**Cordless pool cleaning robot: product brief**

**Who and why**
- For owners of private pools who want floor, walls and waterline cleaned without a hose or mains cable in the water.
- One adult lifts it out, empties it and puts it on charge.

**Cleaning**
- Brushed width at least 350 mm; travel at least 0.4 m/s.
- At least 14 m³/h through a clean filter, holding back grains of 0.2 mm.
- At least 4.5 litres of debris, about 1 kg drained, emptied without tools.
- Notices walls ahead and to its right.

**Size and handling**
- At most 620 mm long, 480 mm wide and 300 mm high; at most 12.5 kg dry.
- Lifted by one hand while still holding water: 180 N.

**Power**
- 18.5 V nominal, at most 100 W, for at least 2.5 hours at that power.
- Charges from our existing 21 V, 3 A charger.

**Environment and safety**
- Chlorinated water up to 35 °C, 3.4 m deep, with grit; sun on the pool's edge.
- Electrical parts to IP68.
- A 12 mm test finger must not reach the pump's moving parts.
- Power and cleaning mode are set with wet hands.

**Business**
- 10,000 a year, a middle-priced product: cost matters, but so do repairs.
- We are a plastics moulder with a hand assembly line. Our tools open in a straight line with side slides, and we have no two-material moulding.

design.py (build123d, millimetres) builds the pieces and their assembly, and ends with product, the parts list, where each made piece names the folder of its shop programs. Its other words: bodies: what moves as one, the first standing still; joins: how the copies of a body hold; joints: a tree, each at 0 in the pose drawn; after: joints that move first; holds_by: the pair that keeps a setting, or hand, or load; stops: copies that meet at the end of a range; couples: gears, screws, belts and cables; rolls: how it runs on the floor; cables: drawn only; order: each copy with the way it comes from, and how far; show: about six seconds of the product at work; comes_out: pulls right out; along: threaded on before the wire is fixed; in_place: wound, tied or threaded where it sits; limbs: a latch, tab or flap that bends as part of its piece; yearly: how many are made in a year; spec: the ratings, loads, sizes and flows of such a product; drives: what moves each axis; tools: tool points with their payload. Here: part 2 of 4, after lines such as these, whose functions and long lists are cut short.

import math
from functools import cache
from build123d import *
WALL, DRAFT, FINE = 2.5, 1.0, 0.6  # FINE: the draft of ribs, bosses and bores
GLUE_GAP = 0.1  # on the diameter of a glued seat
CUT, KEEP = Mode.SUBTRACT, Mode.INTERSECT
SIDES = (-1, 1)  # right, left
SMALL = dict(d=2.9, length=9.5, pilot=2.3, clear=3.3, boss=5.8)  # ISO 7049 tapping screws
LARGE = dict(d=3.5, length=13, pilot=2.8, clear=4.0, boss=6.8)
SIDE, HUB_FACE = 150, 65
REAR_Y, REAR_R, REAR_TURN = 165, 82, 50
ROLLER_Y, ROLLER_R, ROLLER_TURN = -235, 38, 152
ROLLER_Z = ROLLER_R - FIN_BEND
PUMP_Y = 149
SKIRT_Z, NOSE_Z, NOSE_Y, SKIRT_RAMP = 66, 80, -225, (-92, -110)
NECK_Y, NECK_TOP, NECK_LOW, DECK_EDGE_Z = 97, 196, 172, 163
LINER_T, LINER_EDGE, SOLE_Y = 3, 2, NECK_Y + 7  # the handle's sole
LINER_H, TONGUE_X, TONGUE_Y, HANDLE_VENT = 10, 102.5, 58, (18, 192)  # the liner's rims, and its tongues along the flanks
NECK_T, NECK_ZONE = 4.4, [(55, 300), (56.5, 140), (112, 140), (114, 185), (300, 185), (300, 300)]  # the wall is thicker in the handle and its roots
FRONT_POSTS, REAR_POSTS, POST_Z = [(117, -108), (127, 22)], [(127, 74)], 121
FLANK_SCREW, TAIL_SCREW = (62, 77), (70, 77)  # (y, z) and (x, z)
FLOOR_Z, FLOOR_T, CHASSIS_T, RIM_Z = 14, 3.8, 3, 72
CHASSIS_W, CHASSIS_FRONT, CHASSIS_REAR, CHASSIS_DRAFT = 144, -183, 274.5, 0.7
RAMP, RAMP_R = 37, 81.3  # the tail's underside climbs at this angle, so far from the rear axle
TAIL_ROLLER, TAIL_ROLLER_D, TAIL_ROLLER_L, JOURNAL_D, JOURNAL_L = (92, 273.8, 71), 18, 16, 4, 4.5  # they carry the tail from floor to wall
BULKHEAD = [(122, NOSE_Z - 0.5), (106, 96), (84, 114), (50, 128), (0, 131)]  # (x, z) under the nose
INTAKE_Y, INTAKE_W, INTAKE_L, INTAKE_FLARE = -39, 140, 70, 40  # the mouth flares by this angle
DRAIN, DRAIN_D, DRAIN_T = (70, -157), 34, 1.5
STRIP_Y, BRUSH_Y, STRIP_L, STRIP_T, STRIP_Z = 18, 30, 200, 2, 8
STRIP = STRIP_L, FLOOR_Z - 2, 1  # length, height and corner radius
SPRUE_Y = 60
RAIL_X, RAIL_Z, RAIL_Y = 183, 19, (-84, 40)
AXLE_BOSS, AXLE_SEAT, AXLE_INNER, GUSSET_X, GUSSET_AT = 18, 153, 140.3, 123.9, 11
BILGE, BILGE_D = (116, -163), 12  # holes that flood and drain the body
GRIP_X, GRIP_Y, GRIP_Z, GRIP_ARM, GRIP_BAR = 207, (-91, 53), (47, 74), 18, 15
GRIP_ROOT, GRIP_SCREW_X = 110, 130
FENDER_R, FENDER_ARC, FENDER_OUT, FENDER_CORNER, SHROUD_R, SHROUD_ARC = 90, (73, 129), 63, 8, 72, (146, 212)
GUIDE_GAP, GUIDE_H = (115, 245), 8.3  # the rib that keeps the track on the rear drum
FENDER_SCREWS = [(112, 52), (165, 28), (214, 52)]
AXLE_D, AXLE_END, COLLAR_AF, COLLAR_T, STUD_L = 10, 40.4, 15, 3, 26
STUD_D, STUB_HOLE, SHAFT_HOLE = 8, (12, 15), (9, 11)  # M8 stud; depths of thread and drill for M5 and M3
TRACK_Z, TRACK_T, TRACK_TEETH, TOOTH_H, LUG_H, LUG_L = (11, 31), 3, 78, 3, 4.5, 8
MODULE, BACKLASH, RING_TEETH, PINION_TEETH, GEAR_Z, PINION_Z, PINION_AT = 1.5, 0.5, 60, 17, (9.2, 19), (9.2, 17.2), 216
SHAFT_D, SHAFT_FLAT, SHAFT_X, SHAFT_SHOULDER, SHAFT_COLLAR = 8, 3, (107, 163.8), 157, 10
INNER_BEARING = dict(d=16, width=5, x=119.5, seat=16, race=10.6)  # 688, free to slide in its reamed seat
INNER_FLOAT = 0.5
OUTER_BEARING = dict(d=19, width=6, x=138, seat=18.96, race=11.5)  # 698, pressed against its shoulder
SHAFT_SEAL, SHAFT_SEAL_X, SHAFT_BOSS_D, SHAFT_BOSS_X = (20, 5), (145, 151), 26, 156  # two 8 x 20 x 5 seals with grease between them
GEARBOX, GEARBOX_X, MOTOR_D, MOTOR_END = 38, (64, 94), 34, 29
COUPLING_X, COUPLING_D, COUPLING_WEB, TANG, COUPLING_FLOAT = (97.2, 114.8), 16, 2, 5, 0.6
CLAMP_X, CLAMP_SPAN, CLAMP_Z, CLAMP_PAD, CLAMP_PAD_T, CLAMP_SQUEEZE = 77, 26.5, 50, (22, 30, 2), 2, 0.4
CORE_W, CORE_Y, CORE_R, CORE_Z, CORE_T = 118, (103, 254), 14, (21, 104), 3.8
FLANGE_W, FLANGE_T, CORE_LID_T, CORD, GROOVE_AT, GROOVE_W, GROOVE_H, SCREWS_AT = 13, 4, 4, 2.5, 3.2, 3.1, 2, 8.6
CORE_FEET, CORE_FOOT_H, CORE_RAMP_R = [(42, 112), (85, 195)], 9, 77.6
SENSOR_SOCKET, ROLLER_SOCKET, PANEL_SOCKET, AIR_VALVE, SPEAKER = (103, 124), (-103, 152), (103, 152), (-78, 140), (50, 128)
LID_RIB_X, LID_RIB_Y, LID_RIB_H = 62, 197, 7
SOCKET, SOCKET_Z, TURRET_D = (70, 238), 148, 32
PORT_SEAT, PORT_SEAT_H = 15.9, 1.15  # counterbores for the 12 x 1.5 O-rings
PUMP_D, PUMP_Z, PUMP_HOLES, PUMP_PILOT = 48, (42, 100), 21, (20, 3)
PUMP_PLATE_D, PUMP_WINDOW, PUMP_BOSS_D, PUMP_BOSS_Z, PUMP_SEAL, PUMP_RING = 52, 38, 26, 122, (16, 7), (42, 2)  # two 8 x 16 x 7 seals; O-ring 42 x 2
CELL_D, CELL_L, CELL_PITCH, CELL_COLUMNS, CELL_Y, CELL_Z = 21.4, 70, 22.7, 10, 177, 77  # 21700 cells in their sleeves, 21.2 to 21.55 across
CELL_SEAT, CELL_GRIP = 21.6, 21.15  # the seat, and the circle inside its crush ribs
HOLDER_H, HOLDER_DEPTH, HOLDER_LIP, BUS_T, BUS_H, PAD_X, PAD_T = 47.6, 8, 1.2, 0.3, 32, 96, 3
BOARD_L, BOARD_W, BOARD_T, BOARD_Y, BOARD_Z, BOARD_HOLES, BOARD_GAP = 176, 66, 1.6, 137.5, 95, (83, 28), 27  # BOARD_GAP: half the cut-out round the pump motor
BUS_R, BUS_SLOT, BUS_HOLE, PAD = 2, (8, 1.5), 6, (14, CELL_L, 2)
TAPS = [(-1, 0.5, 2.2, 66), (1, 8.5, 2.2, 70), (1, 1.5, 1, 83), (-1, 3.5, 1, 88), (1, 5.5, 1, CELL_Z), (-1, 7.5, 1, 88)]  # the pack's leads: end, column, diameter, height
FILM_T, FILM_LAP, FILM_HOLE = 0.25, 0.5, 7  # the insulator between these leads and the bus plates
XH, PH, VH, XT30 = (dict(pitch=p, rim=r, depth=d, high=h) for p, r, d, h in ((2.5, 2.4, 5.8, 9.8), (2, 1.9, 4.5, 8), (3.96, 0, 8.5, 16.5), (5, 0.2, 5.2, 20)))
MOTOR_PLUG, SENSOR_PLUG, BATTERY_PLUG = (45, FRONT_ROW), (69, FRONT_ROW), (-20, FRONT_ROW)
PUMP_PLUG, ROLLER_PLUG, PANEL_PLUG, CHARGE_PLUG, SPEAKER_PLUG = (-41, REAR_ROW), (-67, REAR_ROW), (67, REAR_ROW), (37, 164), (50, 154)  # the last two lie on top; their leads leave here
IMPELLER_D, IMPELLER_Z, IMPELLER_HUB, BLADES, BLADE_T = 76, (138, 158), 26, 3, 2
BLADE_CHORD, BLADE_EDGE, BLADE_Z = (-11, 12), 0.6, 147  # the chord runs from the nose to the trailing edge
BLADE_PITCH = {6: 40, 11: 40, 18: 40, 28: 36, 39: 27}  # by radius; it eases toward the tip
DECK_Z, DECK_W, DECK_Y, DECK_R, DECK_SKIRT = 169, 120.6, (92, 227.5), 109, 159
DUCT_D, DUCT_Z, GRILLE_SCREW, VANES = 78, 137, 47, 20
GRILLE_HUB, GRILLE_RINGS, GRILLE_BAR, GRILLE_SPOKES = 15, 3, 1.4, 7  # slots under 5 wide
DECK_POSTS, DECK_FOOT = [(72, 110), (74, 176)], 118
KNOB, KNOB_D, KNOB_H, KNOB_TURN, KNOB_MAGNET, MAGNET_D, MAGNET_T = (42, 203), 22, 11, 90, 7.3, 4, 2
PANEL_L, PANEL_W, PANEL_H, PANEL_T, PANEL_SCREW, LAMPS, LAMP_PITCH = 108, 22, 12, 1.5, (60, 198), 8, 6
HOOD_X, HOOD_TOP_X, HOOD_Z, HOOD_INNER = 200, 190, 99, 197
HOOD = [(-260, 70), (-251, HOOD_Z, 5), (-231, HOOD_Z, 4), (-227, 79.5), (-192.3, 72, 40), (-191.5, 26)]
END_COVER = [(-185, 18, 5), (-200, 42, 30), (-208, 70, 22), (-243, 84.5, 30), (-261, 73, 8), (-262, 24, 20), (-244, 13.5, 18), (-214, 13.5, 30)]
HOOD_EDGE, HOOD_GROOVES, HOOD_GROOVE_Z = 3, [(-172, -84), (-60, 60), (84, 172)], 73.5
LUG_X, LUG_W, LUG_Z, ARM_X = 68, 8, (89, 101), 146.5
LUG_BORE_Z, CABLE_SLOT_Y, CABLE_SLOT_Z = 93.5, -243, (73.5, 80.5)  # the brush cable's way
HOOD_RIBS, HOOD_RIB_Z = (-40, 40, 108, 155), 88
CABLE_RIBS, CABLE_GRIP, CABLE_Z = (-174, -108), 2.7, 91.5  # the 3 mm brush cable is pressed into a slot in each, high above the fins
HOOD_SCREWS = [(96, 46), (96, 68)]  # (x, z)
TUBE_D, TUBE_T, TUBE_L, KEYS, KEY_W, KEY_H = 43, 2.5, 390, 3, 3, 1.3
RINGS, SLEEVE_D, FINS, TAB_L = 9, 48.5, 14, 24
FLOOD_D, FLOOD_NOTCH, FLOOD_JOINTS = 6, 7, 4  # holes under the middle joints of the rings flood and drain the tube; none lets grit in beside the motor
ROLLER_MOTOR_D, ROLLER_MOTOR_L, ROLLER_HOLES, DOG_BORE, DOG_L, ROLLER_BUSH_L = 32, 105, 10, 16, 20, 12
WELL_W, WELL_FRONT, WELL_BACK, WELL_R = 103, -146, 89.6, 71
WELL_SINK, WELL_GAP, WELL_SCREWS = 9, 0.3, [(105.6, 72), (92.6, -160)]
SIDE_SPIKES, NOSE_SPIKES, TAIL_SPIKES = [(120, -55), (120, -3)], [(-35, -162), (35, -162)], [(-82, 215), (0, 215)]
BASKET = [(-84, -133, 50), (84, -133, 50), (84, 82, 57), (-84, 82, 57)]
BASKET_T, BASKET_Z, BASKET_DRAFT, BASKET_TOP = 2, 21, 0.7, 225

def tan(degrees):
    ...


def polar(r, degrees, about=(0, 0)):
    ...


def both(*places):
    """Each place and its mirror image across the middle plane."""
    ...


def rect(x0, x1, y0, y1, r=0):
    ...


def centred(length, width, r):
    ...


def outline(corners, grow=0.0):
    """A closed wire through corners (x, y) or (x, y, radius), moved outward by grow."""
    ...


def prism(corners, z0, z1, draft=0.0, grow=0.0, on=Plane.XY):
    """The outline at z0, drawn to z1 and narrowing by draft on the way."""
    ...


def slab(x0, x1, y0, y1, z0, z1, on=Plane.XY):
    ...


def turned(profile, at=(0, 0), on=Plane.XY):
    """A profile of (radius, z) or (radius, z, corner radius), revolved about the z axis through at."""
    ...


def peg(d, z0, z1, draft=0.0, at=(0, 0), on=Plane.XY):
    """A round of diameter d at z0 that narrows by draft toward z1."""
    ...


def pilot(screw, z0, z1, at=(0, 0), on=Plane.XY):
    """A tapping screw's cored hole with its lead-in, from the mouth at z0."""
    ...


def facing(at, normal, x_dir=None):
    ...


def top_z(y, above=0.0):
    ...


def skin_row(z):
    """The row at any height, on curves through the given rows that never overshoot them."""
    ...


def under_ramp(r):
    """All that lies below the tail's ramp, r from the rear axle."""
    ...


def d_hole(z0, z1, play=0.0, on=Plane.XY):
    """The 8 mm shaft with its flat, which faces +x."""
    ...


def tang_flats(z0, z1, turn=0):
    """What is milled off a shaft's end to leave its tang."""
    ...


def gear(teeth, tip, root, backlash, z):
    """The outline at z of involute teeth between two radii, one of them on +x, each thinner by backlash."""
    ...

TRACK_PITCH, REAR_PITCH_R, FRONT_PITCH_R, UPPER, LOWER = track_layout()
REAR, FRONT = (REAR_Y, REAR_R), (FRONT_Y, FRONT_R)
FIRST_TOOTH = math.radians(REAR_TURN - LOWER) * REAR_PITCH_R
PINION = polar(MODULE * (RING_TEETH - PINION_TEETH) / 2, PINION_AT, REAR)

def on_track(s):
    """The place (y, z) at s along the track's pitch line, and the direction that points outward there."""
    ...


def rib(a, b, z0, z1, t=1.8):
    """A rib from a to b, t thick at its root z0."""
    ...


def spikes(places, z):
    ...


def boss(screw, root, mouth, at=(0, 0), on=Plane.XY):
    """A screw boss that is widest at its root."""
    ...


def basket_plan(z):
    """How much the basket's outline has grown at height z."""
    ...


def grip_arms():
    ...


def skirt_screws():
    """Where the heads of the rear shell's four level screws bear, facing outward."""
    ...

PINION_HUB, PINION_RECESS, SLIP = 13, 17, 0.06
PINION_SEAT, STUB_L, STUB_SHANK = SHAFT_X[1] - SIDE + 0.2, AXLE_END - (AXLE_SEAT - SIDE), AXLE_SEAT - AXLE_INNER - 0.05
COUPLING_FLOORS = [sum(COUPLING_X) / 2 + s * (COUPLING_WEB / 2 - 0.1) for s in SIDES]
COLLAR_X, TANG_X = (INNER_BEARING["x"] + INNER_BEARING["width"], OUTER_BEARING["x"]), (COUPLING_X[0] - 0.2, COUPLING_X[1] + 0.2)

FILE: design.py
@cache
def make_track():
    """Drawn as it lies on its pulleys: x is the robot's y, and y its z."""
    def loop(grow):
        ends = [[polar(r + grow, a, centre) for a in (UPPER, way, LOWER)] for r, centre, way in ((REAR_PITCH_R, REAR, 0), (FRONT_PITCH_R, FRONT, 180))]
        return Face(Wire([Edge.make_three_point_arc(*ends[0]), Edge.make_line(ends[0][2], ends[1][2]), Edge.make_three_point_arc(*ends[1][::-1]), Edge.make_line(ends[1][0], ends[0][0])]))
    places = [Location(*on_track(FIRST_TOOTH + k * TRACK_PITCH)) for k in range(TRACK_TEETH)]
    t = TRACK_T / 2
    with BuildPart() as part:
        with BuildSketch():
            add(loop(t))
            add(loop(-t), mode=CUT)
            with Locations(*places):
                Polygon((0, 3.5), (-t - TOOTH_H, 2), (-t - TOOTH_H, -2), (0, -3.5), align=None)
            with Locations(*[Location(*on_track(FIRST_TOOTH + (k + 0.5) * TRACK_PITCH)) for k in range(0, TRACK_TEETH, 2)]):
                Polygon((0, -LUG_L / 2), (t + LUG_H, 0.5 - LUG_L / 2), (t + LUG_H, LUG_L / 2 - 0.5), (0, LUG_L / 2), align=None)
        extrude(amount=TRACK_Z[1] - TRACK_Z[0], dir=(0, 0, 1))
    return part.part


def pinion_teeth(z0, z1):
    r = MODULE * PINION_TEETH / 2
    return Solid.extrude(Face(gear(PINION_TEETH, r + MODULE, r - 1.25 * MODULE, BACKLASH / 2, z0)), (0, 0, z1 - z0))


@cache
def make_pinion():
    with BuildPart() as part:
        add([pinion_teeth(*PINION_Z), peg(PINION_HUB, SHAFT_SHOULDER - SIDE, PINION_Z[0])])
        add([peg(PINION_RECESS, PINION_SEAT, PINION_Z[1]), d_hole(0, PINION_SEAT, SLIP)], mode=CUT)
    return part.part


def make_stub_axle():
    """z = 0 is the face that bears on the chassis. The shank fills the boss, so that the nut tightens on steel."""
    end, stud, r = STUB_L, STUD_D / 2, AXLE_D / 2
    with BuildPart() as part:
        with BuildSketch(Plane.XZ):
            Polygon((0, -STUD_L), (stud - 0.8, -STUD_L), (stud, 0.8 - STUD_L), (stud, -STUB_SHANK), (r, -STUB_SHANK), (r, end - 0.5), (r - 0.5, end), (0, end), align=None)
        revolve(axis=Axis.Z)
        with BuildSketch():
            RegularPolygon(COLLAR_AF / 2, 6, major_radius=False)
        extrude(amount=COLLAR_T)
        with Locations((0, 0, end)):
            Hole(2.5, STUB_HOLE[0])
            Hole(2.1, STUB_HOLE[1])
    return part.part


def make_drive_shaft():
    """z is the distance from the robot's middle plane."""
    (z0, z1), r, collar = SHAFT_X, SHAFT_D / 2, SHAFT_COLLAR / 2
    with BuildPart() as part:
        with BuildSketch(Plane.XZ):
            Polygon((0, z0), (r - 0.5, z0), (r, z0 + 0.5), (r, COLLAR_X[0]), (collar, COLLAR_X[0]), (collar, COLLAR_X[1]), (r, COLLAR_X[1]), (r, z1 - 0.5), (r - 0.5, z1), (0, z1), align=None)
        revolve(axis=Axis.Z)
        add([*tang_flats(z0, TANG_X[1], 90), slab(SHAFT_FLAT, r, -r, r, SHAFT_SHOULDER, z1)], mode=CUT)
        with Locations((0, 0, z1)):
            Hole(1.5, SHAFT_HOLE[0])
            Hole(1.25, SHAFT_HOLE[1])
    return part.part


def coupling_slot(z0, z1, turn):
    return Rot(0, 0, turn) * prism(centred(TANG + SLIP, SHAFT_D + 2 * COUPLING_FLOAT, 1), z0, z1)


def make_coupling():
    """An Oldham coupling: it floats on the two shafts' crossed tangs, and takes up their offset."""
    with BuildPart() as part:
        add(peg(COUPLING_D, *COUPLING_X))
        add([coupling_slot(COUPLING_X[0], COUPLING_FLOORS[0], 0), coupling_slot(COUPLING_FLOORS[1], COUPLING_X[1], 90)], mode=CUT)
    return part.part


def sector(arc, z0, z1, draft=DRAFT):
    return prism([(0, 0), *(polar(220, arc[0] + (arc[1] - arc[0]) * k / 2) for k in range(3))], z0, z1, draft)


def fender():
    """The left fender, about the rear axle: x is the robot's y, and y its z."""
    r, knee = FENDER_R, 11
    plate = [(-68, -42, 12), (-10, -66, 20), (62, -42, 14), (56, 20, 30), polar(r + 10, FENDER_ARC[0]), polar(r + 10, FENDER_ARC[1]), (-76, 36, 10)]
    holes = [(y - REAR_Y, z - REAR_R) for y, z in FENDER_SCREWS]
    with BuildPart() as part:
        # guard over the tyre and track
        with BuildSketch(Plane.XZ):
            add(Face(outline([(r - 14, 0), (r - 10, 0), (r - 0.7, knee, 8), (r + 0.3, FENDER_OUT), (r - 2.3, FENDER_OUT), (r - 3.4, knee + 1, 5), (r - 11.2, WALL), (r - 14, WALL)])))
        revolve(axis=Axis.Z)
        add(sector(FENDER_ARC, -1, 70), mode=KEEP)
        fillet(part.edges().group_by(Axis.Z)[-1].sort_by(SortBy.LENGTH)[:2], FENDER_CORNER)
        add([prism(plate, 0, WALL) & peg(2 * r - 22, 0, WALL), peg(2 * REAR_PITCH_R + 5, 0, WALL)])
        # guide beside the track
        add(turned([(REAR_PITCH_R - 1, WALL), (REAR_PITCH_R + 1.5, WALL), (REAR_PITCH_R + 1.3, GUIDE_H), (REAR_PITCH_R - 0.8, GUIDE_H)]) - sector(GUIDE_GAP, 0, 40, -DRAFT))
        # shroud in front of the drum
        add(turned([(SHROUD_R - 2.8, WALL), (SHROUD_R, WALL), (SHROUD_R - 0.4, TRACK_Z[1] + 2), (SHROUD_R - 2.4, TRACK_Z[1] + 2)]) & sector(SHROUD_ARC, 0, 40))
        add([peg(AXLE_BOSS + 0.5, 0, WALL), peg(SHAFT_BOSS_D + 0.5, 0, WALL, at=(PINION[0] - REAR_Y, PINION[1] - REAR_R))] + [peg(LARGE["clear"], 0, WALL, at=at) for at in holes], mode=CUT)
    return part.part


@cache
def make_left_fender():
    return fender()


@cache
def make_right_fender():
    with BuildPart() as part:
        add(fender())
        mirror(about=Plane.YZ, mode=Mode.REPLACE)
    return part.part


# ---- Chassis and grips

CHASSIS = [(-CHASSIS_W, CHASSIS_FRONT, 34), (CHASSIS_W, CHASSIS_FRONT, 34), (CHASSIS_W, CHASSIS_REAR, 37), (-CHASSIS_W, CHASSIS_REAR, 37)]
FLOOR_TOP = FLOOR_Z + FLOOR_T
BASKET_SEAT = BASKET_Z - BASKET_T
AXLES = (REAR, FRONT)
SNOUT_FOOT = CORE_Z[1] + CORE_LID_T + LID_RIB_H
WELL_MOUTH = LID_RIB_X + WALL / 2 + (SNOUT_FOOT - FLOOR_TOP) * tan(FINE)


def chassis_plan(z):
    """How much the chassis' outline has grown at height z."""
    return (z - RIM_Z) * tan(CHASSIS_DRAFT)


def underside(tub):
    """The edges of a tub's floor and ramp."""
    return ShapeList({edge for face in tub.faces().filter_by(GeomType.PLANE) if face.normal_at().Z < -0.5 for edge in face.edges()})


def chassis_tub(inset, top=140):
    floor = FLOOR_Z + inset * FLOOR_T / CHASSIS_T
    with BuildPart() as tub:
        add(prism(CHASSIS, floor, top, -CHASSIS_DRAFT, chassis_plan(floor) - inset))
        add(under_ramp(RAMP_R - inset), mode=CUT)
        fillet(underside(tub.part), 6 - inset)
    return tub.part


def side_plane(s, at):
    """On the middle plane at (y, z), with its normal pointing out to side s."""
    return facing((0, *at), (s, 0, 0))


def chassis_side_holes(s):
    holes = [peg(AXLE_D + 0.2, AXLE_INNER - 1, AXLE_SEAT + 1, on=side_plane(s, at)) for at in AXLES]
    holes += [pilot(LARGE, SIDE, AXLE_INNER - 2, on=side_plane(s, at)) for at in FENDER_SCREWS]
    return holes + [pilot(SMALL, -WALL + 0.3, -10.2, on=skirt_screws()[s > 0])]


def chassis_tail_holes():
    return [pilot(SMALL, -WALL + 0.3, -10.2, on=seat) for seat in skirt_screws()[2:]]


def roller_pocket(s):
    """The room for a tail roller and its journals, open to the rear, where the shell's skirt shuts it."""
    x, y, z = TAIL_ROLLER
    slot = lambda r, half: prism([(y - r, z - r, r - 0.01), (y + 15, z - r - 0.2), (y + 15, z + r + 0.2), (y - r, z + r, r - 0.01)], s * x - half, s * x + half, on=Plane.YZ)
    return [slot(TAIL_ROLLER_D / 2 + 1, TAIL_ROLLER_L / 2 + 0.7), slot(JOURNAL_D / 2 + 0.12, TAIL_ROLLER_L / 2 + JOURNAL_L + 0.3)]


def chassis_nose_holes():
    return [peg(d, -CHASSIS_FRONT - 5, -CHASSIS_FRONT + 2, at=at, on=Plane.XZ) for at, d in [(at, LARGE["clear"]) for at in both(*HOOD_SCREWS)] + [((-LUG_X, LUG_BORE_Z), 7)]]


def intake(grow, z0, z1, draft):
    return prism(rect(-INTAKE_W / 2, INTAKE_W / 2, INTAKE_Y - INTAKE_L / 2, INTAKE_Y + INTAKE_L / 2, 8), z0, z1, draft, grow)


def chassis_floor_holes():
    """What opens downward: the screw wells, the hollows under the grips' bosses, the drain flaps' pilots and the intake."""
    well = lambda mouth, end, top, at: turned([(0, FLOOR_Z), (mouth, FLOOR_Z), (end, top - 3), (LARGE["clear"] / 2, top - 3), (LARGE["clear"] / 2, top), (0, top)], at)
    return ([well(6.2, 4.4, POST_Z, at) for at in both(*FRONT_POSTS, *REAR_POSTS)] + [well(4.8, 4.6, CORE_Z[0], at) for at in both(*CORE_FEET)]
            + [peg(4.2, FLOOR_Z, GRIP_Z[0] - 14, DRAFT, at) for at in both(*((GRIP_SCREW_X, y) for y in grip_arms()))] + [pilot(SMALL, FLOOR_Z, FLOOR_TOP + 6, at) for at in both(DRAIN)] + [intake(0, BASKET_SEAT, FLOOR_Z, -INTAKE_FLARE)])


def rail(s):
    with BuildPart() as part:
        add(prism(rect(*RAIL_Y, RAIL_Z, RAIL_Z + 3.4, 1.6), s * (CHASSIS_W - 2), s * RAIL_X, FINE, on=Plane.YZ))
        fillet(part.edges().group_by(Axis.X)[-(s > 0)], 1)
    return part.part


@cache
def make_chassis():
    tab = lambda u, z, half, high: [(u - half - 1, RIM_Z - 1), (u + half + 1, RIM_Z - 1), (u + half, z + high, 4), (u - half, z + high, 4)]
    gap = lambda y, half, z, r: prism([(y - half, z, r), (y + half, z, r), (y + half + 0.6, 110), (y - half - 0.6, 110)], -200, 200, on=Plane.YZ)
    saddle = SHAFT_BOSS_D / 2 - (CHASSIS_W - CHASSIS_T - CORE_W) * tan(FINE) + 0.05
    posts = both(*FRONT_POSTS, *REAR_POSTS)
    grips = both(*((GRIP_SCREW_X, y) for y in grip_arms()))
    with BuildPart() as rim:
        add(prism([(-200, 0), (300, 0), (300, RIM_Z), (-111, RIM_Z), (-114, NOSE_Z - 0.5), (-200, NOSE_Z - 0.5)], -200, 200, on=Plane.YZ))
        add(prism([(-x, z) for x, z in BULKHEAD[:-1]] + BULKHEAD[::-1], 170, 200, on=Plane.XZ))
        add([prism(tab(*REAR, 12.5, 11), -200, 200, on=Plane.YZ), prism(tab(*FLANK_SCREW, 6, 6), -200, 200, on=Plane.YZ)])
        add([prism(tab(*at, 6, 6), -300, -260, on=Plane.XZ) for at in both(TAIL_SCREW)])
        # gaps for the grips, and saddles that locate the core by its shafts' bosses
        add([gap(y, GRIP_ARM / 2 + 0.2, GRIP_Z[0], 0.5) for y in grip_arms()] + [gap(PINION[0], saddle, PINION[1] - saddle - 0.1, saddle - 0.1)], mode=CUT)
    with BuildPart() as part:
        add(chassis_tub(0))
        add(chassis_tub(CHASSIS_T), mode=CUT)
        add(rim.part, mode=KEEP)
        # guide for the basket, back wall of its well, collar of the intake, and floor ribs
        add(prism(rect(WELL_GAP - WELL_MOUTH, WELL_MOUTH - WELL_GAP, WELL_BACK - 2.8, WELL_BACK + 0.8), FLOOR_TOP, CORE_TOP - 0.5, FINE))
        add(prism(BASKET, FLOOR_TOP, 42, FINE, basket_plan(BASKET_Z) + 3.6) - prism(BASKET, FLOOR_TOP, 42, -2, basket_plan(BASKET_Z) + 0.6))
        add([intake(FLOOR_T, FLOOR_TOP, BASKET_SEAT, 0)] + [rib((-80, y), (80, y), FLOOR_TOP, BASKET_SEAT, 2.2) for y in (-95, 10, 45)])
        add([rib((-141, y), (141, y), FLOOR_TOP, CORE_Z[0] - 0.5, 2.2) for y in (135, REAR_Y, CORE_FEET[1][1])])
        # posts for the shells, bosses and ribs for the grips, seats for the core
        add([peg(17, FLOOR_TOP, POST_Z, DRAFT, at) for at in posts] + [peg(15, FLOOR_TOP, CORE_Z[0], 3, at) for at in both(*CORE_FEET)])
        add([rib((math.copysign(WELL_W + 1, x), y), (math.copysign(142, x), y), FLOOR_TOP, 40, 2.2) for x, y in posts if y < 50] + [boss(LARGE, FLOOR_TOP, GRIP_Z[0], at) for at in grips])
        add([rib((math.copysign(GRIP_ROOT + 2, x), y + dy), (math.copysign(142, x), y + dy), FLOOR_TOP, GRIP_Z[0], 2.4) for x, y in grips for dy in (1 - GRIP_ARM / 2, GRIP_ARM / 2 - 1)])
        add([boss(SMALL, FLOOR_TOP, FLOOR_TOP + 6, at) for at in both(DRAIN)] + spikes(both(*SIDE_SPIKES), FLOOR_TOP))
        # gussets beside the axles, and pads behind the screws of the fenders and the skirt
        for s in SIDES:
            add([rib((s * GUSSET_X, y + dy), (s * (CHASSIS_W - 1), y + dy), FLOOR_TOP, z + 8, 3.4) for y, z in AXLES for dy in (-GUSSET_AT, GUSSET_AT)])
            add([rib((s * x, y), (s * (CHASSIS_W - 1), y), FLOOR_TOP, z + 5, 7) for x, (y, z) in [(135.2, FLANK_SCREW)] + [(138, at) for at in FENDER_SCREWS]])
            add(rib((s * TAIL_SCREW[0], CHASSIS_REAR - 8.8), (s * TAIL_SCREW[0], CHASSIS_REAR - 1), FLOOR_TOP, TAIL_SCREW[1] + 5, 7))
            # cheeks for a tail roller
            cheeks = [s * TAIL_ROLLER[0] + way * (TAIL_ROLLER_L + JOURNAL_L + 1.4) / 2 for way in SIDES]
            add([rib((x, CHASSIS_REAR - 7), (x, CHASSIS_REAR - 0.1), 48, TAIL_ROLLER[2] + 6, JOURNAL_L + 1) for x in cheeks])
        add([under_ramp(RAMP_R), *roller_pocket(-1), *roller_pocket(1)], mode=CUT)
        # under the floor: channels for the rubber strip and the strip brush, and the sprue's post
        for y in (STRIP_Y, BRUSH_Y):
            slot = rect(-STRIP_L / 2 - 0.06, STRIP_L / 2 + 0.06, y - STRIP_T / 2, y + STRIP_T / 2)
            add(prism(slot, FLOOR_Z, STRIP_Z, FINE, 2.1) - prism(slot, FLOOR_Z, STRIP_Z, -FINE, -0.1))
        add(peg(5.5, FLOOR_Z, STRIP_Z, DRAFT, (0, SPRUE_Y)))
        # outside: axle and fender bosses, pads behind the skirt, and the rails over the tracks' lower runs
        for s in SIDES:
            add([peg(AXLE_BOSS, CHASSIS_W - 2, AXLE_SEAT, FINE, on=side_plane(s, at)) for at in AXLES] + [boss(LARGE, CHASSIS_W - 2, SIDE, on=side_plane(s, at)) for at in FENDER_SCREWS])
            add([slab(s * AXLE_INNER, s * (CHASSIS_W - 2), y - 9, y + 9, FLOOR_TOP, z + 9) for y, z in AXLES])
            add(rail(s))
        add([peg(6.5, -4.5, -WALL + 0.3, on=seat) for seat in skirt_screws()])
        # holes
        add(chassis_floor_holes(), mode=CUT)
        add([pilot(LARGE, GRIP_Z[0], GRIP_Z[0] - 12, at) for at in grips] + [peg(8, FLOOR_Z, FLOOR_TOP, at=polar(10, 60 * k, at)) for at in both(DRAIN) for k in range(6)]
            + [peg(BILGE_D, FLOOR_Z, FLOOR_TOP, at=at) for at in both(BILGE)] + [peg(LARGE["clear"], FLOOR_Z, FLOOR_TOP, at=at) for at in both(*WELL_SCREWS)]
            + chassis_side_holes(-1) + chassis_side_holes(1) + chassis_tail_holes() + chassis_nose_holes(), mode=CUT)
    return part.part


GRIP_HALF = (GRIP_Y[1] - GRIP_Y[0]) / 2
GRIP_HOLES = [(GRIP_SCREW_X, s * (GRIP_HALF - GRIP_ARM / 2)) for s in SIDES]


def grip_plan():
    half, bar, arm = GRIP_HALF, GRIP_X - GRIP_BAR, GRIP_HALF - GRIP_ARM
    return [(GRIP_ROOT, -half, 3), (GRIP_X, -half, 8), (GRIP_X, half, 8), (GRIP_ROOT, half, 3), (GRIP_ROOT, arm, 3), (bar, arm, 5), (bar, -arm, 5), (GRIP_ROOT, -arm, 3)]


@cache
def make_side_grip():
    """x is the distance from the robot's middle plane; y is measured from the grip's middle."""
    half, (z0, z1), plan = GRIP_HALF, GRIP_Z, grip_plan()
    bar, arm = GRIP_X - GRIP_BAR, half - GRIP_ARM
    with BuildPart() as part:
        add(prism(plan, z0, z1, DRAFT))
        fillet(part.edges().group_by(Axis.Z)[-1], 2)
        add(prism(plan, z0, z1 - 2.8, DRAFT, -2.8), mode=CUT)
        add([rib((x, s * (arm + 1.5)), (x, s * (half - 1.5)), z1 - 2, z0 + 2) for x in (CHASSIS_W - 1.5, 170) for s in SIDES] + [rib((bar + 1.5, y), (GRIP_X - 1.5, y), z1 - 2, z0 + 2) for y in (-36, 0, 36)])
        with Locations(*GRIP_HOLES):
            add(peg(13.6, z1 - 2, z0, FINE))
            add([peg(8.6, z0 + 3, z1, -DRAFT), peg(LARGE["clear"], z0, z1)], mode=CUT)
    return part.part


def make_tail_roller():
    """A rim on a web, with its two journals."""
    r, half, pin = TAIL_ROLLER_D / 2, TAIL_ROLLER_L / 2, JOURNAL_D / 2
    side = [(r - 0.15, half, 1), (r - 2, half), (r - 2.2, 1.2), (pin + 0.15, 1.2), (pin, half), (pin, half + JOURNAL_L, 0.5), (0, half + JOURNAL_L)]
    with BuildPart() as part:
        with BuildSketch(Plane.XZ):
            add(Face(outline([(x, -z, *more) for x, z, *more in side[::-1]] + [(r, 0)] + side)))
        revolve(axis=Axis.Z)
    return part.part


def make_drain_flap():
    with BuildPart() as part:
        with BuildSketch():
            Circle(DRAIN_D / 2)
            Circle(SMALL["clear"] / 2, mode=CUT)
        extrude(amount=DRAIN_T)
    return part.part


def make_rubber_strip():
    with BuildPart() as part:
        with BuildSketch():
            RectangleRounded(*STRIP)
        extrude(amount=STRIP_T)
    return part.part


# ---- Sealed core

CORE = rect(-CORE_W, CORE_W, *CORE_Y, CORE_R)
CORE_FLOOR, CORE_RIM, CORE_TOP = CORE_Z[0] + CORE_T, CORE_Z[1], CORE_Z[1] + CORE_LID_T
CORE_SCREWS = both(*((x, y) for x in (28, 82) for y in (CORE_Y[0] - SCREWS_AT, CORE_Y[1] + SCREWS_AT)), *((CORE_W + SCREWS_AT, y) for y in (160, 205)),
                   polar(CORE_R + SCREWS_AT, -45, (CORE_W - CORE_R, CORE_Y[0] + CORE_R)), polar(CORE_R + SCREWS_AT, 45, (CORE_W - CORE_R, CORE_Y[1] - CORE_R)))
CLAMP_SCREWS = both(*((CLAMP_X, PINION[0] + s * CLAMP_SPAN) for s in SIDES))
PUMP_SCREWS = both(*((PUMP_HOLES, PUMP_Y + s * PUMP_HOLES) for s in SIDES))
BOARD_SCREWS = both(*((BOARD_HOLES[0], BOARD_Y + s * BOARD_HOLES[1]) for s in SIDES))
CABLE_SOCKETS = [*both(SENSOR_SOCKET), ROLLER_SOCKET, PANEL_SOCKET]
PORTS = [(*at, CORE_TOP) for at in (*CABLE_SOCKETS, AIR_VALVE)] + [(*SOCKET, SOCKET_Z)]
PACK_BOTTOM, PACK_TOP = CELL_Z - HOLDER_H / 2, CELL_Z + HOLDER_H / 2
CELLS = [((i - (CELL_COLUMNS - 1) / 2) * CELL_PITCH, s * CELL_PITCH / 2) for i in range(CELL_COLUMNS) for s in SIDES]
HOLDER_L = (CELL_COLUMNS - 1) * CELL_PITCH + CELL_SEAT + 2.6
PUMP_PAD_Z, PUMP_RING_DEPTH, CLAMP_ROOF = CORE_TOP + 5, 0.75 * PUMP_RING[1], GEARBOX / 2 + CLAMP_PAD_T - CLAMP_SQUEEZE

def shaft_bore(s, stock=0.0):
    """Seats of two bearings and two seals, each wider than the one behind it; the bearings' seats end in the drills' cones."""
    inner, outer, seal = (INNER_BEARING["seat"] - stock) / 2, (OUTER_BEARING["seat"] - stock) / 2, SHAFT_SEAL[0] / 2
    floor, shoulder, end = INNER_BEARING["x"] - INNER_FLOAT, OUTER_BEARING["x"], SHAFT_BOSS_X
    return turned([(0, CORE_W - 2), (6.2, CORE_W - 2), (6.2, floor - (inner - 6.2) * tan(31)), (inner, floor), (inner, shoulder - (outer - inner) * tan(31)), (outer, shoulder),
                   (outer, SHAFT_SEAL_X[0]), (seal, SHAFT_SEAL_X[0]), (seal, end - 0.5), (seal + 0.4, end), (seal + 0.4, end + 1), (0, end + 1)], on=side_plane(s, PINION))


def core_body(inset, r):
    """The tub's outside; with inset, the room inside."""
    with BuildPart() as body:
        add(prism(CORE, CORE_RIM, CORE_Z[0] + inset, FINE, CORE_T - inset))
        add(under_ramp(CORE_RAMP_R - inset), mode=CUT)
        fillet(underside(body.part), r)
    return body.part


def core_wall_foot(x, y):
    """The nearest point on the tub's wall."""
    cx, cy = max(CORE_R - CORE_W, min(CORE_W - CORE_R, x)), max(CORE_Y[0] + CORE_R, min(CORE_Y[1] - CORE_R, y))
    return polar(CORE_R + 1.5, math.degrees(math.atan2(y - cy, x - cx)), (cx, cy))


@cache
def make_core_tub():
    y, z = PINION
    seat, pack = z - GEARBOX / 2, PACK_BOTTOM
    with BuildPart() as part:
        add(core_body(0, 4))
        add(prism(CORE, CORE_RIM, CORE_RIM - FLANGE_T, 2, FLANGE_W))
        add([peg(8.4, CORE_RIM - FLANGE_T, CORE_RIM - 10, DRAFT, at) for at in CORE_SCREWS] + [peg(SHAFT_BOSS_D, CORE_W + 1, SHAFT_BOSS_X, FINE, on=side_plane(s, PINION)) for s in SIDES])
        add([rib(at, core_wall_foot(*at), CORE_RIM - FLANGE_T, CORE_RIM - 9, 2) for at in CORE_SCREWS])
        # pads that the rear axles' gussets lean on
        add([rib((s * (CORE_W + 2), REAR_Y + dy), (s * (GUSSET_X + 0.6), REAR_Y + dy), CORE_RIM - FLANGE_T, REAR_R - 4, 2.6) for s in SIDES for dy in (-GUSSET_AT, GUSSET_AT)])
        add([core_body(CORE_T, 1), prism(CORE, CORE_RIM - GROOVE_H, CORE_RIM, grow=GROOVE_AT + GROOVE_W / 2) - prism(CORE, CORE_RIM - GROOVE_H, CORE_RIM, grow=GROOVE_AT - GROOVE_W / 2)], mode=CUT)
        # cradles for the gearboxes, and posts for their clamps
        cradle = [(y - CLAMP_SPAN, CORE_FLOOR), (y + CLAMP_SPAN, CORE_FLOOR), (y + CLAMP_SPAN - 0.4, CLAMP_Z), (y + GEARBOX / 2 + 0.3, CLAMP_Z), (y + GEARBOX / 2 + 0.1, seat),
                  (y - GEARBOX / 2 - 0.1, seat), (y - GEARBOX / 2 - 0.3, CLAMP_Z), (y - CLAMP_SPAN + 0.4, CLAMP_Z)]
        add([rib((s * x, y - 30), (s * x, y + 30), CORE_FLOOR, CLAMP_Z, 2.4) & prism(cradle, -200, 200, on=Plane.YZ) for x in (CLAMP_X - 9, CLAMP_X + 12) for s in SIDES])
        add([boss(LARGE, CORE_FLOOR, CLAMP_Z, at) for at in CLAMP_SCREWS] + [peg(7.6, CORE_FLOOR, CORE_FLOOR + CORE_FOOT_H, DRAFT, at) for at in both(*CORE_FEET)])
        # ribs under the battery, and stops before it and behind it
        ribs = [rib((x, CELL_Y - 3), (x, CORE_Y[1]), CORE_FLOOR, pack, 2.4) for x, in both((11,), (62,), (PAD_X,))]
        ribs += [rib((x - 7, CELL_Y - HOLDER_LIP - 1.2), (x + 7, CELL_Y - HOLDER_LIP - 1.2), CORE_FLOOR, pack + 5, 2.4) for x, in both((62,), (PAD_X,))]
        ribs += [rib((x, CELL_Y + CELL_L + HOLDER_LIP - 0.1), (x, CORE_Y[1] + 0.5), CORE_FLOOR, pack + 5, 2.4) for x, in both((62,))]
        ribs += [rib((s * (HOLDER_L / 2 - 0.2), v), (s * (CORE_W + 0.5), v), CORE_FLOOR, CELL_Z, 2.6) for s in SIDES for v in (CELL_Y + 4, CELL_Y + CELL_L - 6)]
        add([shape - under_ramp(CORE_RAMP_R - CORE_T / 2) for shape in ribs])
        add([shaft_bore(s) for s in SIDES] + [peg(4, CORE_RIM, CORE_RIM - 8, at=at) for at in CORE_SCREWS] + [pilot(LARGE, CLAMP_Z, CORE_FLOOR + 1, at) for at in CLAMP_SCREWS]
            + [pilot(LARGE, CORE_Z[0], CORE_FLOOR + CORE_FOOT_H - 1.8, at) for at in both(*CORE_FEET)], mode=CUT)
    return part.part


@cache
def make_core_lid():
    pump, ring = (0, PUMP_Y), sum(PUMP_RING) / 2
    with BuildPart() as part:
        add(prism(CORE, CORE_RIM, CORE_TOP, DRAFT, FLANGE_W))
        add(prism(CORE, CORE_RIM, CORE_RIM - 4, 3, -0.3) - prism(CORE, CORE_RIM, CORE_RIM - 4, -3, -2.5))
        # above: ribs against the water's pressure, on which the well's snout stands, feet for the deck, and the socket's turret
        add([rib((x, CORE_Y[0] - reach), (x, CORE_Y[1] + 2), CORE_TOP, CORE_TOP + LID_RIB_H, 2.4) for x, reach in both((PUMP_HOLES, 2), (LID_RIB_X, FLANGE_W - 0.5))]
            + [rib((-CORE_W, LID_RIB_Y), (CORE_W, LID_RIB_Y), CORE_TOP, CORE_TOP + LID_RIB_H, 2.4)])
        add([peg(TURRET_D, CORE_TOP, SOCKET_Z, DRAFT, SOCKET)] + [boss(LARGE, CORE_TOP, DECK_FOOT, at) for at in both(*DECK_POSTS)]
            + [peg(7, CORE_TOP, PUMP_PAD_Z, DRAFT, at) for at in PUMP_SCREWS] + spikes(TAIL_SPIKES, CORE_TOP))
        # vanes under the duct's mouth keep fingers from the impeller
        add([rib(*(polar(DUCT_D / 2 + dr, 360 * (k + 0.5) / VANES, pump) for dr in (-1, 6.5)), CORE_TOP, DUCT_Z - 1.5, 2.8) for k in range(VANES)])
        # below: bosses for the board and for the pump motor, whose flange they centre, and ribs that hold the battery down
        add([boss(LARGE, CORE_RIM, PUMP_Z[1], at) for at in PUMP_SCREWS] + [boss(SMALL, CORE_RIM, BOARD_Z, at) for at in BOARD_SCREWS]
            + [rib((s * PAD_X, CELL_Y), (s * PAD_X, CELL_Y + CELL_L), CORE_RIM, PACK_TOP + PAD_T - 1, 2.6) for s in SIDES])
        # the window in which the water cools the pump's flange, and the groove for its O-ring
        add([peg(PUMP_WINDOW, CORE_RIM, CORE_TOP, -DRAFT, pump), turned(rect(ring - 1.3, ring + 1.3, CORE_RIM, CORE_RIM + PUMP_RING_DEPTH), pump)], mode=CUT)
        add([turned([(0, CORE_RIM), (13, CORE_RIM), (12.5, SOCKET_Z - 3), (6.1, SOCKET_Z - 3), (6.1, SOCKET_Z), (0, SOCKET_Z)], SOCKET)]
            + [peg(12.2, CORE_RIM, CORE_TOP, -DRAFT, at) for at in [*CABLE_SOCKETS, AIR_VALVE]] + [peg(3.4, CORE_RIM, CORE_TOP, at=at) for at in CORE_SCREWS]
            + [pilot(LARGE, DECK_FOOT, CORE_TOP - 0.5, at) for at in both(*DECK_POSTS)] + [pilot(LARGE, PUMP_Z[1], PUMP_PAD_Z - 2.2, at) for at in PUMP_SCREWS]
            + [pilot(SMALL, BOARD_Z, CORE_RIM, at) for at in BOARD_SCREWS] + [peg(PORT_SEAT, z, z - PORT_SEAT_H, DRAFT, (x, y)) for x, y, z in PORTS], mode=CUT)
    return part.part


def make_pump_flange():
    """Lies on the motor's face and leads its heat to the water; the motor's pilot centres its two seals on the shaft."""
    z, top, r, seat, recess = PUMP_Z[1], PUMP_BOSS_Z, PUMP_BOSS_D / 2, PUMP_SEAL[0] / 2, PUMP_PILOT[0] / 2
    with BuildPart() as part:
        with BuildSketch(Plane.XZ):
            add(Face(outline([(recess + 0.4, z), (PUMP_PLATE_D / 2, z), (PUMP_PLATE_D / 2, CORE_RIM), (r, CORE_RIM, 2), (r, top - 0.5), (r - 0.5, top), (seat + 0.4, top), (seat, top - 0.7),
                              (seat, top - 2 * PUMP_SEAL[1]), (SHAFT_D / 2 + 2, top - 2 * PUMP_SEAL[1]), (SHAFT_D / 2 + 2, z + PUMP_PILOT[1] + 0.3), (recess, z + PUMP_PILOT[1] + 0.3), (recess, z + 0.4)])))
        revolve(axis=Axis.Z)
    return part.part


@cache
def make_motor_clamp():
    """A hood over a gearbox, about the gearbox's axis; it presses through its pad, and the lip on its -x side bears behind the gearbox."""
    half, foot, length = GEARBOX / 2, CLAMP_Z - PINION[1], CLAMP_X - GEARBOX_X[0]
    with BuildPart() as part:
        add(prism(rect(-length - 2.9, length, -half - 3.2, half + 3.2, 1), foot, CLAMP_ROOF + WALL, FINE))
        add(prism(rect(-7, 7, -CLAMP_SPAN - 4.5, CLAMP_SPAN + 4.5, 3), foot, foot + 3))
        add(prism(rect(-length - 0.4, 40, -half - 0.5, half + 0.5), foot, CLAMP_ROOF, FINE), mode=CUT)
        add([prism([(-half - 0.4, foot), (half + 0.4, foot), (half - 1, half - 1, 17), (1 - half, half - 1, 17)], -40, 0, on=Plane.YZ)] + [peg(LARGE["clear"], foot, foot + 3, at=(0, s * CLAMP_SPAN)) for s in SIDES], mode=CUT)
    return part.part


def make_clamp_pad():
    with BuildPart() as part:
        with BuildSketch():
            RectangleRounded(*CLAMP_PAD)
        extrude(amount=CLAMP_PAD_T)
    return part.part


def cell_seat():
    """A seat that takes the thickest cell; four crush ribs with lead-ins grip the thinnest."""
    tip, root = CELL_GRIP / 2, CELL_SEAT / 2 + 0.3
    crush = rib((tip, 0), (root, 0), 0, -HOLDER_DEPTH, 0.9) & prism([(tip - 0.6, 0), (root, 0), (root, -HOLDER_DEPTH)], -1, 1, on=Plane.XZ)
    return peg(CELL_SEAT, 0, -HOLDER_DEPTH, -FINE) - [Rot(0, 0, a) * crush for a in range(45, 360, 90)]


@cache
def make_cell_holder():
    """z = 0 is the plane of the cells' ends; the two rails stop them."""
    rail = (HOLDER_L - CELL_D) / 2 - 1
    with BuildPart() as part:
        add(prism(rect(-HOLDER_L / 2, HOLDER_L / 2, -HOLDER_H / 2, HOLDER_H / 2, CELL_D / 2 + 1), 0, -HOLDER_DEPTH, FINE))
        with Locations(*CELLS):
            add(cell_seat(), mode=CUT)
        # cored between the cells
        with GridLocations(CELL_PITCH, HOLDER_H - 7.4, CELL_COLUMNS - 1, 2):
            add(peg(4, 0, -HOLDER_DEPTH, -FINE), mode=CUT)
        with GridLocations(CELL_PITCH, 0, CELL_COLUMNS - 1, 1):
            add(peg(7.4, 0, -HOLDER_DEPTH, -FINE), mode=CUT)
        add([peg(4, 0, -HOLDER_DEPTH, -FINE, at) for at in both((HOLDER_L / 2 - 3.5, 0))], mode=CUT)
        add([slab(-rail, rail, s * (HOLDER_H / 2 - 6.5), s * HOLDER_H / 2, 0, HOLDER_LIP) for s in SIDES])
    return part.part


def column_x(column):
    return (column - (CELL_COLUMNS - 1) / 2) * CELL_PITCH


def bus_length(columns):
    return (columns - 1) * CELL_PITCH + 14


def bus_plate(columns):
    """A plate over the ends of so many columns of cells, with a slot at each cell between its two weld spots."""
    with BuildPart() as part:
        with BuildSketch():
            RectangleRounded(bus_length(columns), BUS_H, BUS_R)
            with GridLocations(CELL_PITCH, CELL_PITCH, columns, 2):
                SlotOverall(*BUS_SLOT, mode=CUT)
            with GridLocations(CELL_PITCH, 0, columns - 1, 1):
                Circle(BUS_HOLE / 2, mode=CUT)
        extrude(amount=BUS_T)
    return part.part


def make_bus_plate():
    return bus_plate(4)


def make_end_bus_plate():
    return bus_plate(2)


FILM = (bus_length(CELL_COLUMNS) + 2 * FILM_LAP, BUS_H + 2 * FILM_LAP, BUS_R)
FILM_HOLES = [(column_x(column), z - CELL_Z if s < 0 else 0) for s, column, d, z in TAPS if column < CELL_COLUMNS - 2]


def make_pack_insulator():
    """Self-adhesive film over the front bus plates, with a hole where a lead is soldered on or comes through."""
    with BuildPart() as part:
        with BuildSketch():
            RectangleRounded(*FILM)
            with Locations(*FILM_HOLES):
                Circle(FILM_HOLE / 2, mode=CUT)
        extrude(amount=FILM_T)
    return part.part


def make_battery_pad():
    with BuildPart() as part:
        with BuildSketch():
            RectangleRounded(*PAD)
        extrude(amount=PAD_T)
    return part.part


def on_board(x, y):
    """A place under the main board, in the board's own axes: its parts face downward, so its x runs against the robot's."""
    return -x, y - BOARD_Y


def plug_pins(family, poles, at):
    x, y = on_board(*at)
    return [(x + (k - (poles - 1) / 2) * family["pitch"], y) for k in range(poles)]


BOARD_NOTCH = PUMP_Y - BOARD_GAP - BOARD_Y
BOARD = [(x, y, 3) for x, y in ((-BOARD_L / 2, -BOARD_W / 2), (BOARD_L / 2, -BOARD_W / 2), (BOARD_L / 2, BOARD_W / 2), (BOARD_GAP, BOARD_W / 2),
                                (BOARD_GAP, BOARD_NOTCH), (-BOARD_GAP, BOARD_NOTCH), (-BOARD_GAP, BOARD_W / 2), (-BOARD_L / 2, BOARD_W / 2))]


def make_main_board():
    """It lies round the pump motor, over the traction motors."""
    with BuildPart() as part:
        with BuildSketch():
            add(Face(outline(BOARD)))
            with GridLocations(2 * BOARD_HOLES[0], 2 * BOARD_HOLES[1], 2, 2):
                Circle(1.6, mode=CUT)
            with Locations(*plug_pins(VH, 3, PUMP_PLUG)):
                Circle(0.85, mode=CUT)
            with Locations(*plug_pins(XT30, 2, BATTERY_PLUG)):
                Circle(1.35, mode=CUT)
        extrude(amount=BOARD_T)
    return part.part


# ---- Pump, deck and controls

DECK = [(-DECK_W, DECK_Y[0]), (DECK_W, DECK_Y[0]), (DECK_W, DECK_Y[1], DECK_R), (-DECK_W, DECK_Y[1], DECK_R)]
DECK_UNDER = DECK_Z - WALL
PANEL_Z = DECK_UNDER - PANEL_H
PANEL_BOARD_Z = DECK_UNDER - PANEL_T - 2.5 - BOARD_T
LAMP_X = [(k - (LAMPS - 1) / 2) * LAMP_PITCH for k in range(LAMPS)]
PANEL_PLAN = rect(-PANEL_L / 2, PANEL_L / 2, -PANEL_W / 2, PANEL_W / 2, 5)
KNOB_SEAT, WING_W, STOP_D = DECK_Z + 7.2, 4, 4.6


def blade_plane(r):
    """A blade's flat face at radius r, set to a right-hand helix: x runs from the nose to the trailing edge, and y upward."""
    return Plane((r, 0, BLADE_Z), x_dir=(0, math.tau * r, BLADE_PITCH[r]), z_dir=(1, 0, 0))


def blade():
    """An aerofoil with a flat face above and a cambered back below."""
    nose, tail = BLADE_CHORD
    with BuildPart() as part:
        for r in BLADE_PITCH:
            with BuildSketch(blade_plane(r)):
                with BuildLine():
                    Bezier((nose, 0), (nose, -BLADE_T), (0, -1.5 * BLADE_T), (tail, -BLADE_EDGE))
                    Polyline((tail, -BLADE_EDGE), (tail, 0), (nose, 0))
                make_face()
        loft()
        add(peg(IMPELLER_D, *IMPELLER_Z), mode=KEEP)
    return part.part


def under_blade():
    """All that lies under a blade's chords."""
    ends = [[blade_plane(r).from_local_coords(at) for at in zip(BLADE_CHORD, (0, -BLADE_EDGE))] for r in BLADE_PITCH]
    return Solid.make_loft([Wire.make_polygon([a, b, (b.X, b.Y, IMPELLER_Z[0] - 1), (a.X, a.Y, IMPELLER_Z[0] - 1)]) for a, b in ends])


@cache
def make_impeller():
    z0, z1 = IMPELLER_Z
    foil, relief = blade(), under_blade() - peg(IMPELLER_HUB - 1.4, z0, z1, -DRAFT)
    with BuildPart() as part:
        add(peg(IMPELLER_HUB, z0, z1, DRAFT))
        fillet(part.edges().group_by(Axis.Z)[-1], 3)
        with PolarLocations(0, BLADES):
            add(relief, mode=CUT)
            add(foil)
        add(peg(IMPELLER_HUB - 5.6, z0, z1 - WALL, DRAFT), mode=CUT)
        add(peg(SHAFT_D + 5.5, z1 - WALL, z1 - SHAFT_D, DRAFT))
        add(d_hole(z1 - SHAFT_D, z1), mode=CUT)
    return part.part


def knob_stops(s):
    r = KNOB_D / 2 + STOP_D / 2 + 0.7
    return [polar(r, 90 - 90 * s + way * (KNOB_TURN / 2 + math.degrees(math.asin((WING_W + STOP_D) / 2 / r))), (s * KNOB[0], KNOB[1])) for way in SIDES]


def deck_vents():
    return [prism(rect(x - 5, x + 5, DECK_Y[0] - 2, DECK_Y[0] + 6), DECK_SKIRT, DECK_UNDER, DRAFT) for x, y in both(DECK_POSTS[0])]


@cache
def make_deck():
    pump, front = (0, PUMP_Y), DECK_Y[0]
    ceiling, shoulder = top_z(front, -WALL) - 0.4, NECK_TOP - LINER_T - 1.5
    wall = [(DECK_W - 1, DECK_UNDER - 1), (skin_row(shoulder)[1] - NECK_T - 0.8, shoulder), (TONGUE_X - 0.5, shoulder), (TONGUE_X - 1, ceiling)]
    with BuildPart() as part:
        add(prism(DECK, DECK_SKIRT, DECK_Z, DRAFT))
        fillet([edge for edge in part.edges().group_by(Axis.Z)[-1] if edge.center().Y > front + 1], 4)
        add(prism(DECK, DECK_SKIRT, DECK_UNDER, DRAFT, -WALL), mode=CUT)
        # wall that closes the body toward the handle, and gaps under it through which the air leaves
        add(rib((-DECK_W, front + 1.8), (DECK_W, front + 1.8), DECK_UNDER - 1, ceiling, 3.1) & prism(wall + [(-x, z) for x, z in wall[::-1]], -200, 0, on=Plane.XZ))
        add(deck_vents(), mode=CUT)
        # below: duct, posts, and bosses for the grille and the panel
        add([peg(DUCT_D + 5.6, DECK_UNDER, DUCT_Z, FINE, pump)] + [peg(13.6, DECK_UNDER, DECK_FOOT, DRAFT, at) for at in both(*DECK_POSTS)]
            + [boss(SMALL, DECK_UNDER, DECK_Z - 9, (s * GRILLE_SCREW, PUMP_Y)) for s in SIDES] + [boss(SMALL, DECK_UNDER, PANEL_Z + 2.5, at) for at in both(PANEL_SCREW)])
        # above: the knobs' posts and stops
        add([peg(6.2, DECK_Z, KNOB_SEAT, FINE, at) for at in both(KNOB)] + [peg(STOP_D, DECK_Z, DECK_Z + 3, at=at) for s in SIDES for at in knob_stops(s)])
        add([turned([(0, DUCT_Z), (DUCT_D / 2 + 1.2, DUCT_Z), (DUCT_D / 2 - 0.1, DUCT_Z + 3), (DUCT_D / 2 + 0.3, DECK_Z), (0, DECK_Z)], pump)]
            + [turned([(0, DECK_FOOT), (LARGE["clear"] / 2, DECK_FOOT), (LARGE["clear"] / 2, DECK_FOOT + 3), (3.8, DECK_FOOT + 3), (4.6, DECK_Z), (0, DECK_Z)], at) for at in both(*DECK_POSTS)]
            + [pilot(SMALL, DECK_Z, DECK_Z - 9, (s * GRILLE_SCREW, PUMP_Y)) for s in SIDES] + [pilot(SMALL, PANEL_Z + 2.5, DECK_UNDER + 0.5, at) for at in both(PANEL_SCREW)]
            + [pilot(SMALL, KNOB_SEAT, DECK_UNDER, at) for at in both(KNOB)] + [peg(3.2, DECK_UNDER, DECK_Z, at=(x, KNOB[1])) for x in LAMP_X], mode=CUT)
    return part.part


@cache
def make_outlet_grille():
    """z = 0 lies on the deck."""
    ring = lambda r, t, depth: turned([(r - t, WALL), (r, WALL), (r - 0.2, -depth), (r - t + 0.2, -depth)])
    with BuildPart() as part:
        with BuildSketch():
            Circle(DUCT_D / 2 + 3)
            SlotOverall(2 * GRILLE_SCREW + 9, 9)
            Circle(DUCT_D / 2, mode=CUT)
            Circle(GRILLE_HUB - 0.5)
            with Locations(*both((GRILLE_SCREW, 0))):
                Circle(SMALL["clear"] / 2, mode=CUT)
        extrude(amount=WALL)
        pitch = (DUCT_D / 2 + GRILLE_BAR - GRILLE_HUB) / (GRILLE_RINGS + 1)
        add([ring(GRILLE_HUB, 2, 4)] + [ring(GRILLE_HUB + (k + 1) * pitch, GRILLE_BAR, 4) for k in range(GRILLE_RINGS)])
        # the spokes' ends centre it in the duct
        with PolarLocations(0, GRILLE_SPOKES, start_angle=90):
            add(rib((GRILLE_HUB - 1, 0), (DUCT_D / 2 + 0.1, 0), WALL, -4))
    return part.part


@cache
def make_knob():
    """z = 0 lies on the deck; the wing points to +x and the magnet lies opposite."""
    r, seat, magnet = KNOB_D / 2, KNOB_SEAT - DECK_Z - 0.1, (-KNOB_MAGNET, 0)
    with BuildPart() as part:
        add(peg(KNOB_D, 0.3, KNOB_H, 3))
        fillet(part.edges().group_by(Axis.Z)[-1], 1.5)
        add(prism(rect(r - 3, r + 5, -WING_W / 2, WING_W / 2, 1), 0.3, KNOB_H - 1.5, FINE))
        add(turned([(4.9, 0), (r - 1.8, 0), (r - 2.3, seat - 1), (5.1, seat - 1)]) - peg(MAGNET_D + 2.6, 0, seat, -2, magnet), mode=CUT)
        add([turned([(0, 0), (4.95, 0), (4.95, 1.2), (3.3, 1.2), (3.2, seat), (4.8, seat), (4.9, KNOB_H), (0, KNOB_H)]), peg(MAGNET_D + GLUE_GAP, 0.3, 0.3 + MAGNET_T, at=magnet), peg(MAGNET_D - 1.5, 0.3, seat, DRAFT, magnet)], mode=CUT)
    return part.part


@cache
def make_panel_box():
    """z = 0 is its open rim."""
    plan = PANEL_PLAN
    ears = both((PANEL_SCREW[0], PANEL_SCREW[1] - KNOB[1]))
    with BuildPart() as part:
        add(prism(plan, 0, PANEL_H, DRAFT))
        add([prism(rect(x - 8 * (x > 0) - 4 * (x < 0), x + 8 * (x < 0) + 4 * (x > 0), y - 4, y + 4, 2), 0, 2.5) for x, y in ears])
        add(prism(plan, 0, PANEL_H - PANEL_T, DRAFT, -PANEL_T), mode=CUT)
        # light pipes, and pads for the board
        add([peg(3, PANEL_H, PANEL_H + WALL, at=(x, 0)) for x in LAMP_X] + [peg(2, PANEL_H - PANEL_T, PANEL_BOARD_Z + BOARD_T - PANEL_Z, at=at) for at in both((25, 6.5), (25, -6.5))])
        add([peg(SMALL["clear"], 0, 2.5, at=at) for at in ears], mode=CUT)
    return part.part


def make_panel_board():
    with BuildPart() as part:
        with BuildSketch():
            RectangleRounded(PANEL_L - 4, PANEL_W - 4, 3)
        extrude(amount=BOARD_T)
    return part.part


# ---- Brush module

HOOD_SEAT = HOOD_INNER + (80 - ROLLER_Z) * tan(FINE)
ROLLER = (ROLLER_Y, ROLLER_Z)
END_BOSS_Z = END_COVER[-1][1] + 2.3
FLOOD_ANGLES = [(k + 0.5) * 180 / KEYS for k in range(2 * KEYS)]  # midway between the keys, so that a ring's notches meet the holes on any key
FLOOD_Z = [(k - (FLOOD_JOINTS - 1) / 2) * TUBE_L / RINGS for k in range(FLOOD_JOINTS)]


def hood_body(inset):
    """The hood's bar and apron; with inset, the room inside, which is open below and in front."""
    (x, top, knee), open_side = (HOOD_X - inset, HOOD_TOP_X - inset, 80), [(-190.6, -20), (-275, -20), (-275, 21.5)]
    if inset:
        x = HOOD_INNER + WALL - inset
    ends = [(x + (knee + 20) * tan(FINE) * bool(inset), -20), (x, knee), (top, HOOD_Z - inset, 5 - inset)]
    side = HOOD[:-1] + (open_side if inset else [HOOD[-1], (-240, HOOD[-1][1]), (HOOD[0][0], 45)])
    return prism(side[1:] if inset else side, -210, 210, grow=-inset, on=Plane.YZ) & prism(ends + [(-e[0], *e[1:]) for e in ends[::-1]], 150, 300, on=Plane.XZ)


def between_ends(grow=0.0):
    """All that lies between the hood's end walls."""
    ends = [(HOOD_INNER + grow + (80 - z) * tan(FINE), z) for z in (-20, 130)]
    return prism(ends + [(-x, z) for x, z in ends[::-1]], 130, 300, on=Plane.XZ)


def hood_mouth():
    """The opening for the roller."""
    return between_ends() & prism([(-300, -20), (-150, -20), (-150, HOOD[-1][1]), (-240, HOOD[-1][1]), (-240, HOOD[0][1]), (-300, HOOD[0][1])], -250, 250, on=Plane.YZ)


def hood_end_holes(s):
    holes = [peg(4.4, HOOD_INNER - 1, HOOD_X + 1, on=side_plane(s, (ROLLER_Y + dy, ROLLER_Z))) for dy in (-ROLLER_HOLES, ROLLER_HOLES)]
    # two slots flood and vent the end cover; on the right, the motor's lead slides up the open one as the roller goes in, and leaves by the other
    return holes + [prism(rect(ROLLER_Y - 2.5, ROLLER_Y + 2.5, 5, ROLLER_Z + 3, 2.4), s * (HOOD_X + 1), s * (HOOD_INNER - 1), on=Plane.YZ),
                    prism(rect(CABLE_SLOT_Y - 3, CABLE_SLOT_Y + 3, *CABLE_SLOT_Z, 2), s * (HOOD_X + 1), s * (HOOD_INNER - 3), on=Plane.YZ)]


def cable_grip(x):
    """The slot in a rib that grips the brush cable, with its lead-in."""
    half, top = CABLE_GRIP / 2, CABLE_Z + 1.7
    flank = [(half + 1, HOOD_RIB_Z - 0.5), (half + 0.04, HOOD_RIB_Z + 1), (half, top, 1.2)]
    return prism([(CABLE_SLOT_Y + u, *rest) for u, *rest in flank] + [(CABLE_SLOT_Y - u, *rest) for u, *rest in flank[::-1]], x - 2, x + 2, on=Plane.YZ)


def hood_rear_holes():
    return [pilot(LARGE, chassis_plan(at[1]) - CHASSIS_FRONT, 13 - CHASSIS_FRONT, at, Plane.XZ) for at in both(*HOOD_SCREWS)] + [peg(5.6, 200, 236, FINE, (s * LUG_X, LUG_BORE_Z), Plane.XZ) for s in SIDES]


def hood_groove(x0, x1):
    """A ledge in the leaning front, whose back rises along the pull."""
    (y0, z0), (y1, z1, r) = HOOD[:2]
    back = y0 + (y1 - y0) * (HOOD_GROOVE_Z - z0) / (z1 - z0) + 0.7
    return prism(rect(x0, x1, y0 - 5, back), HOOD_GROOVE_Z, HOOD_GROOVE_Z + 5, -DRAFT)
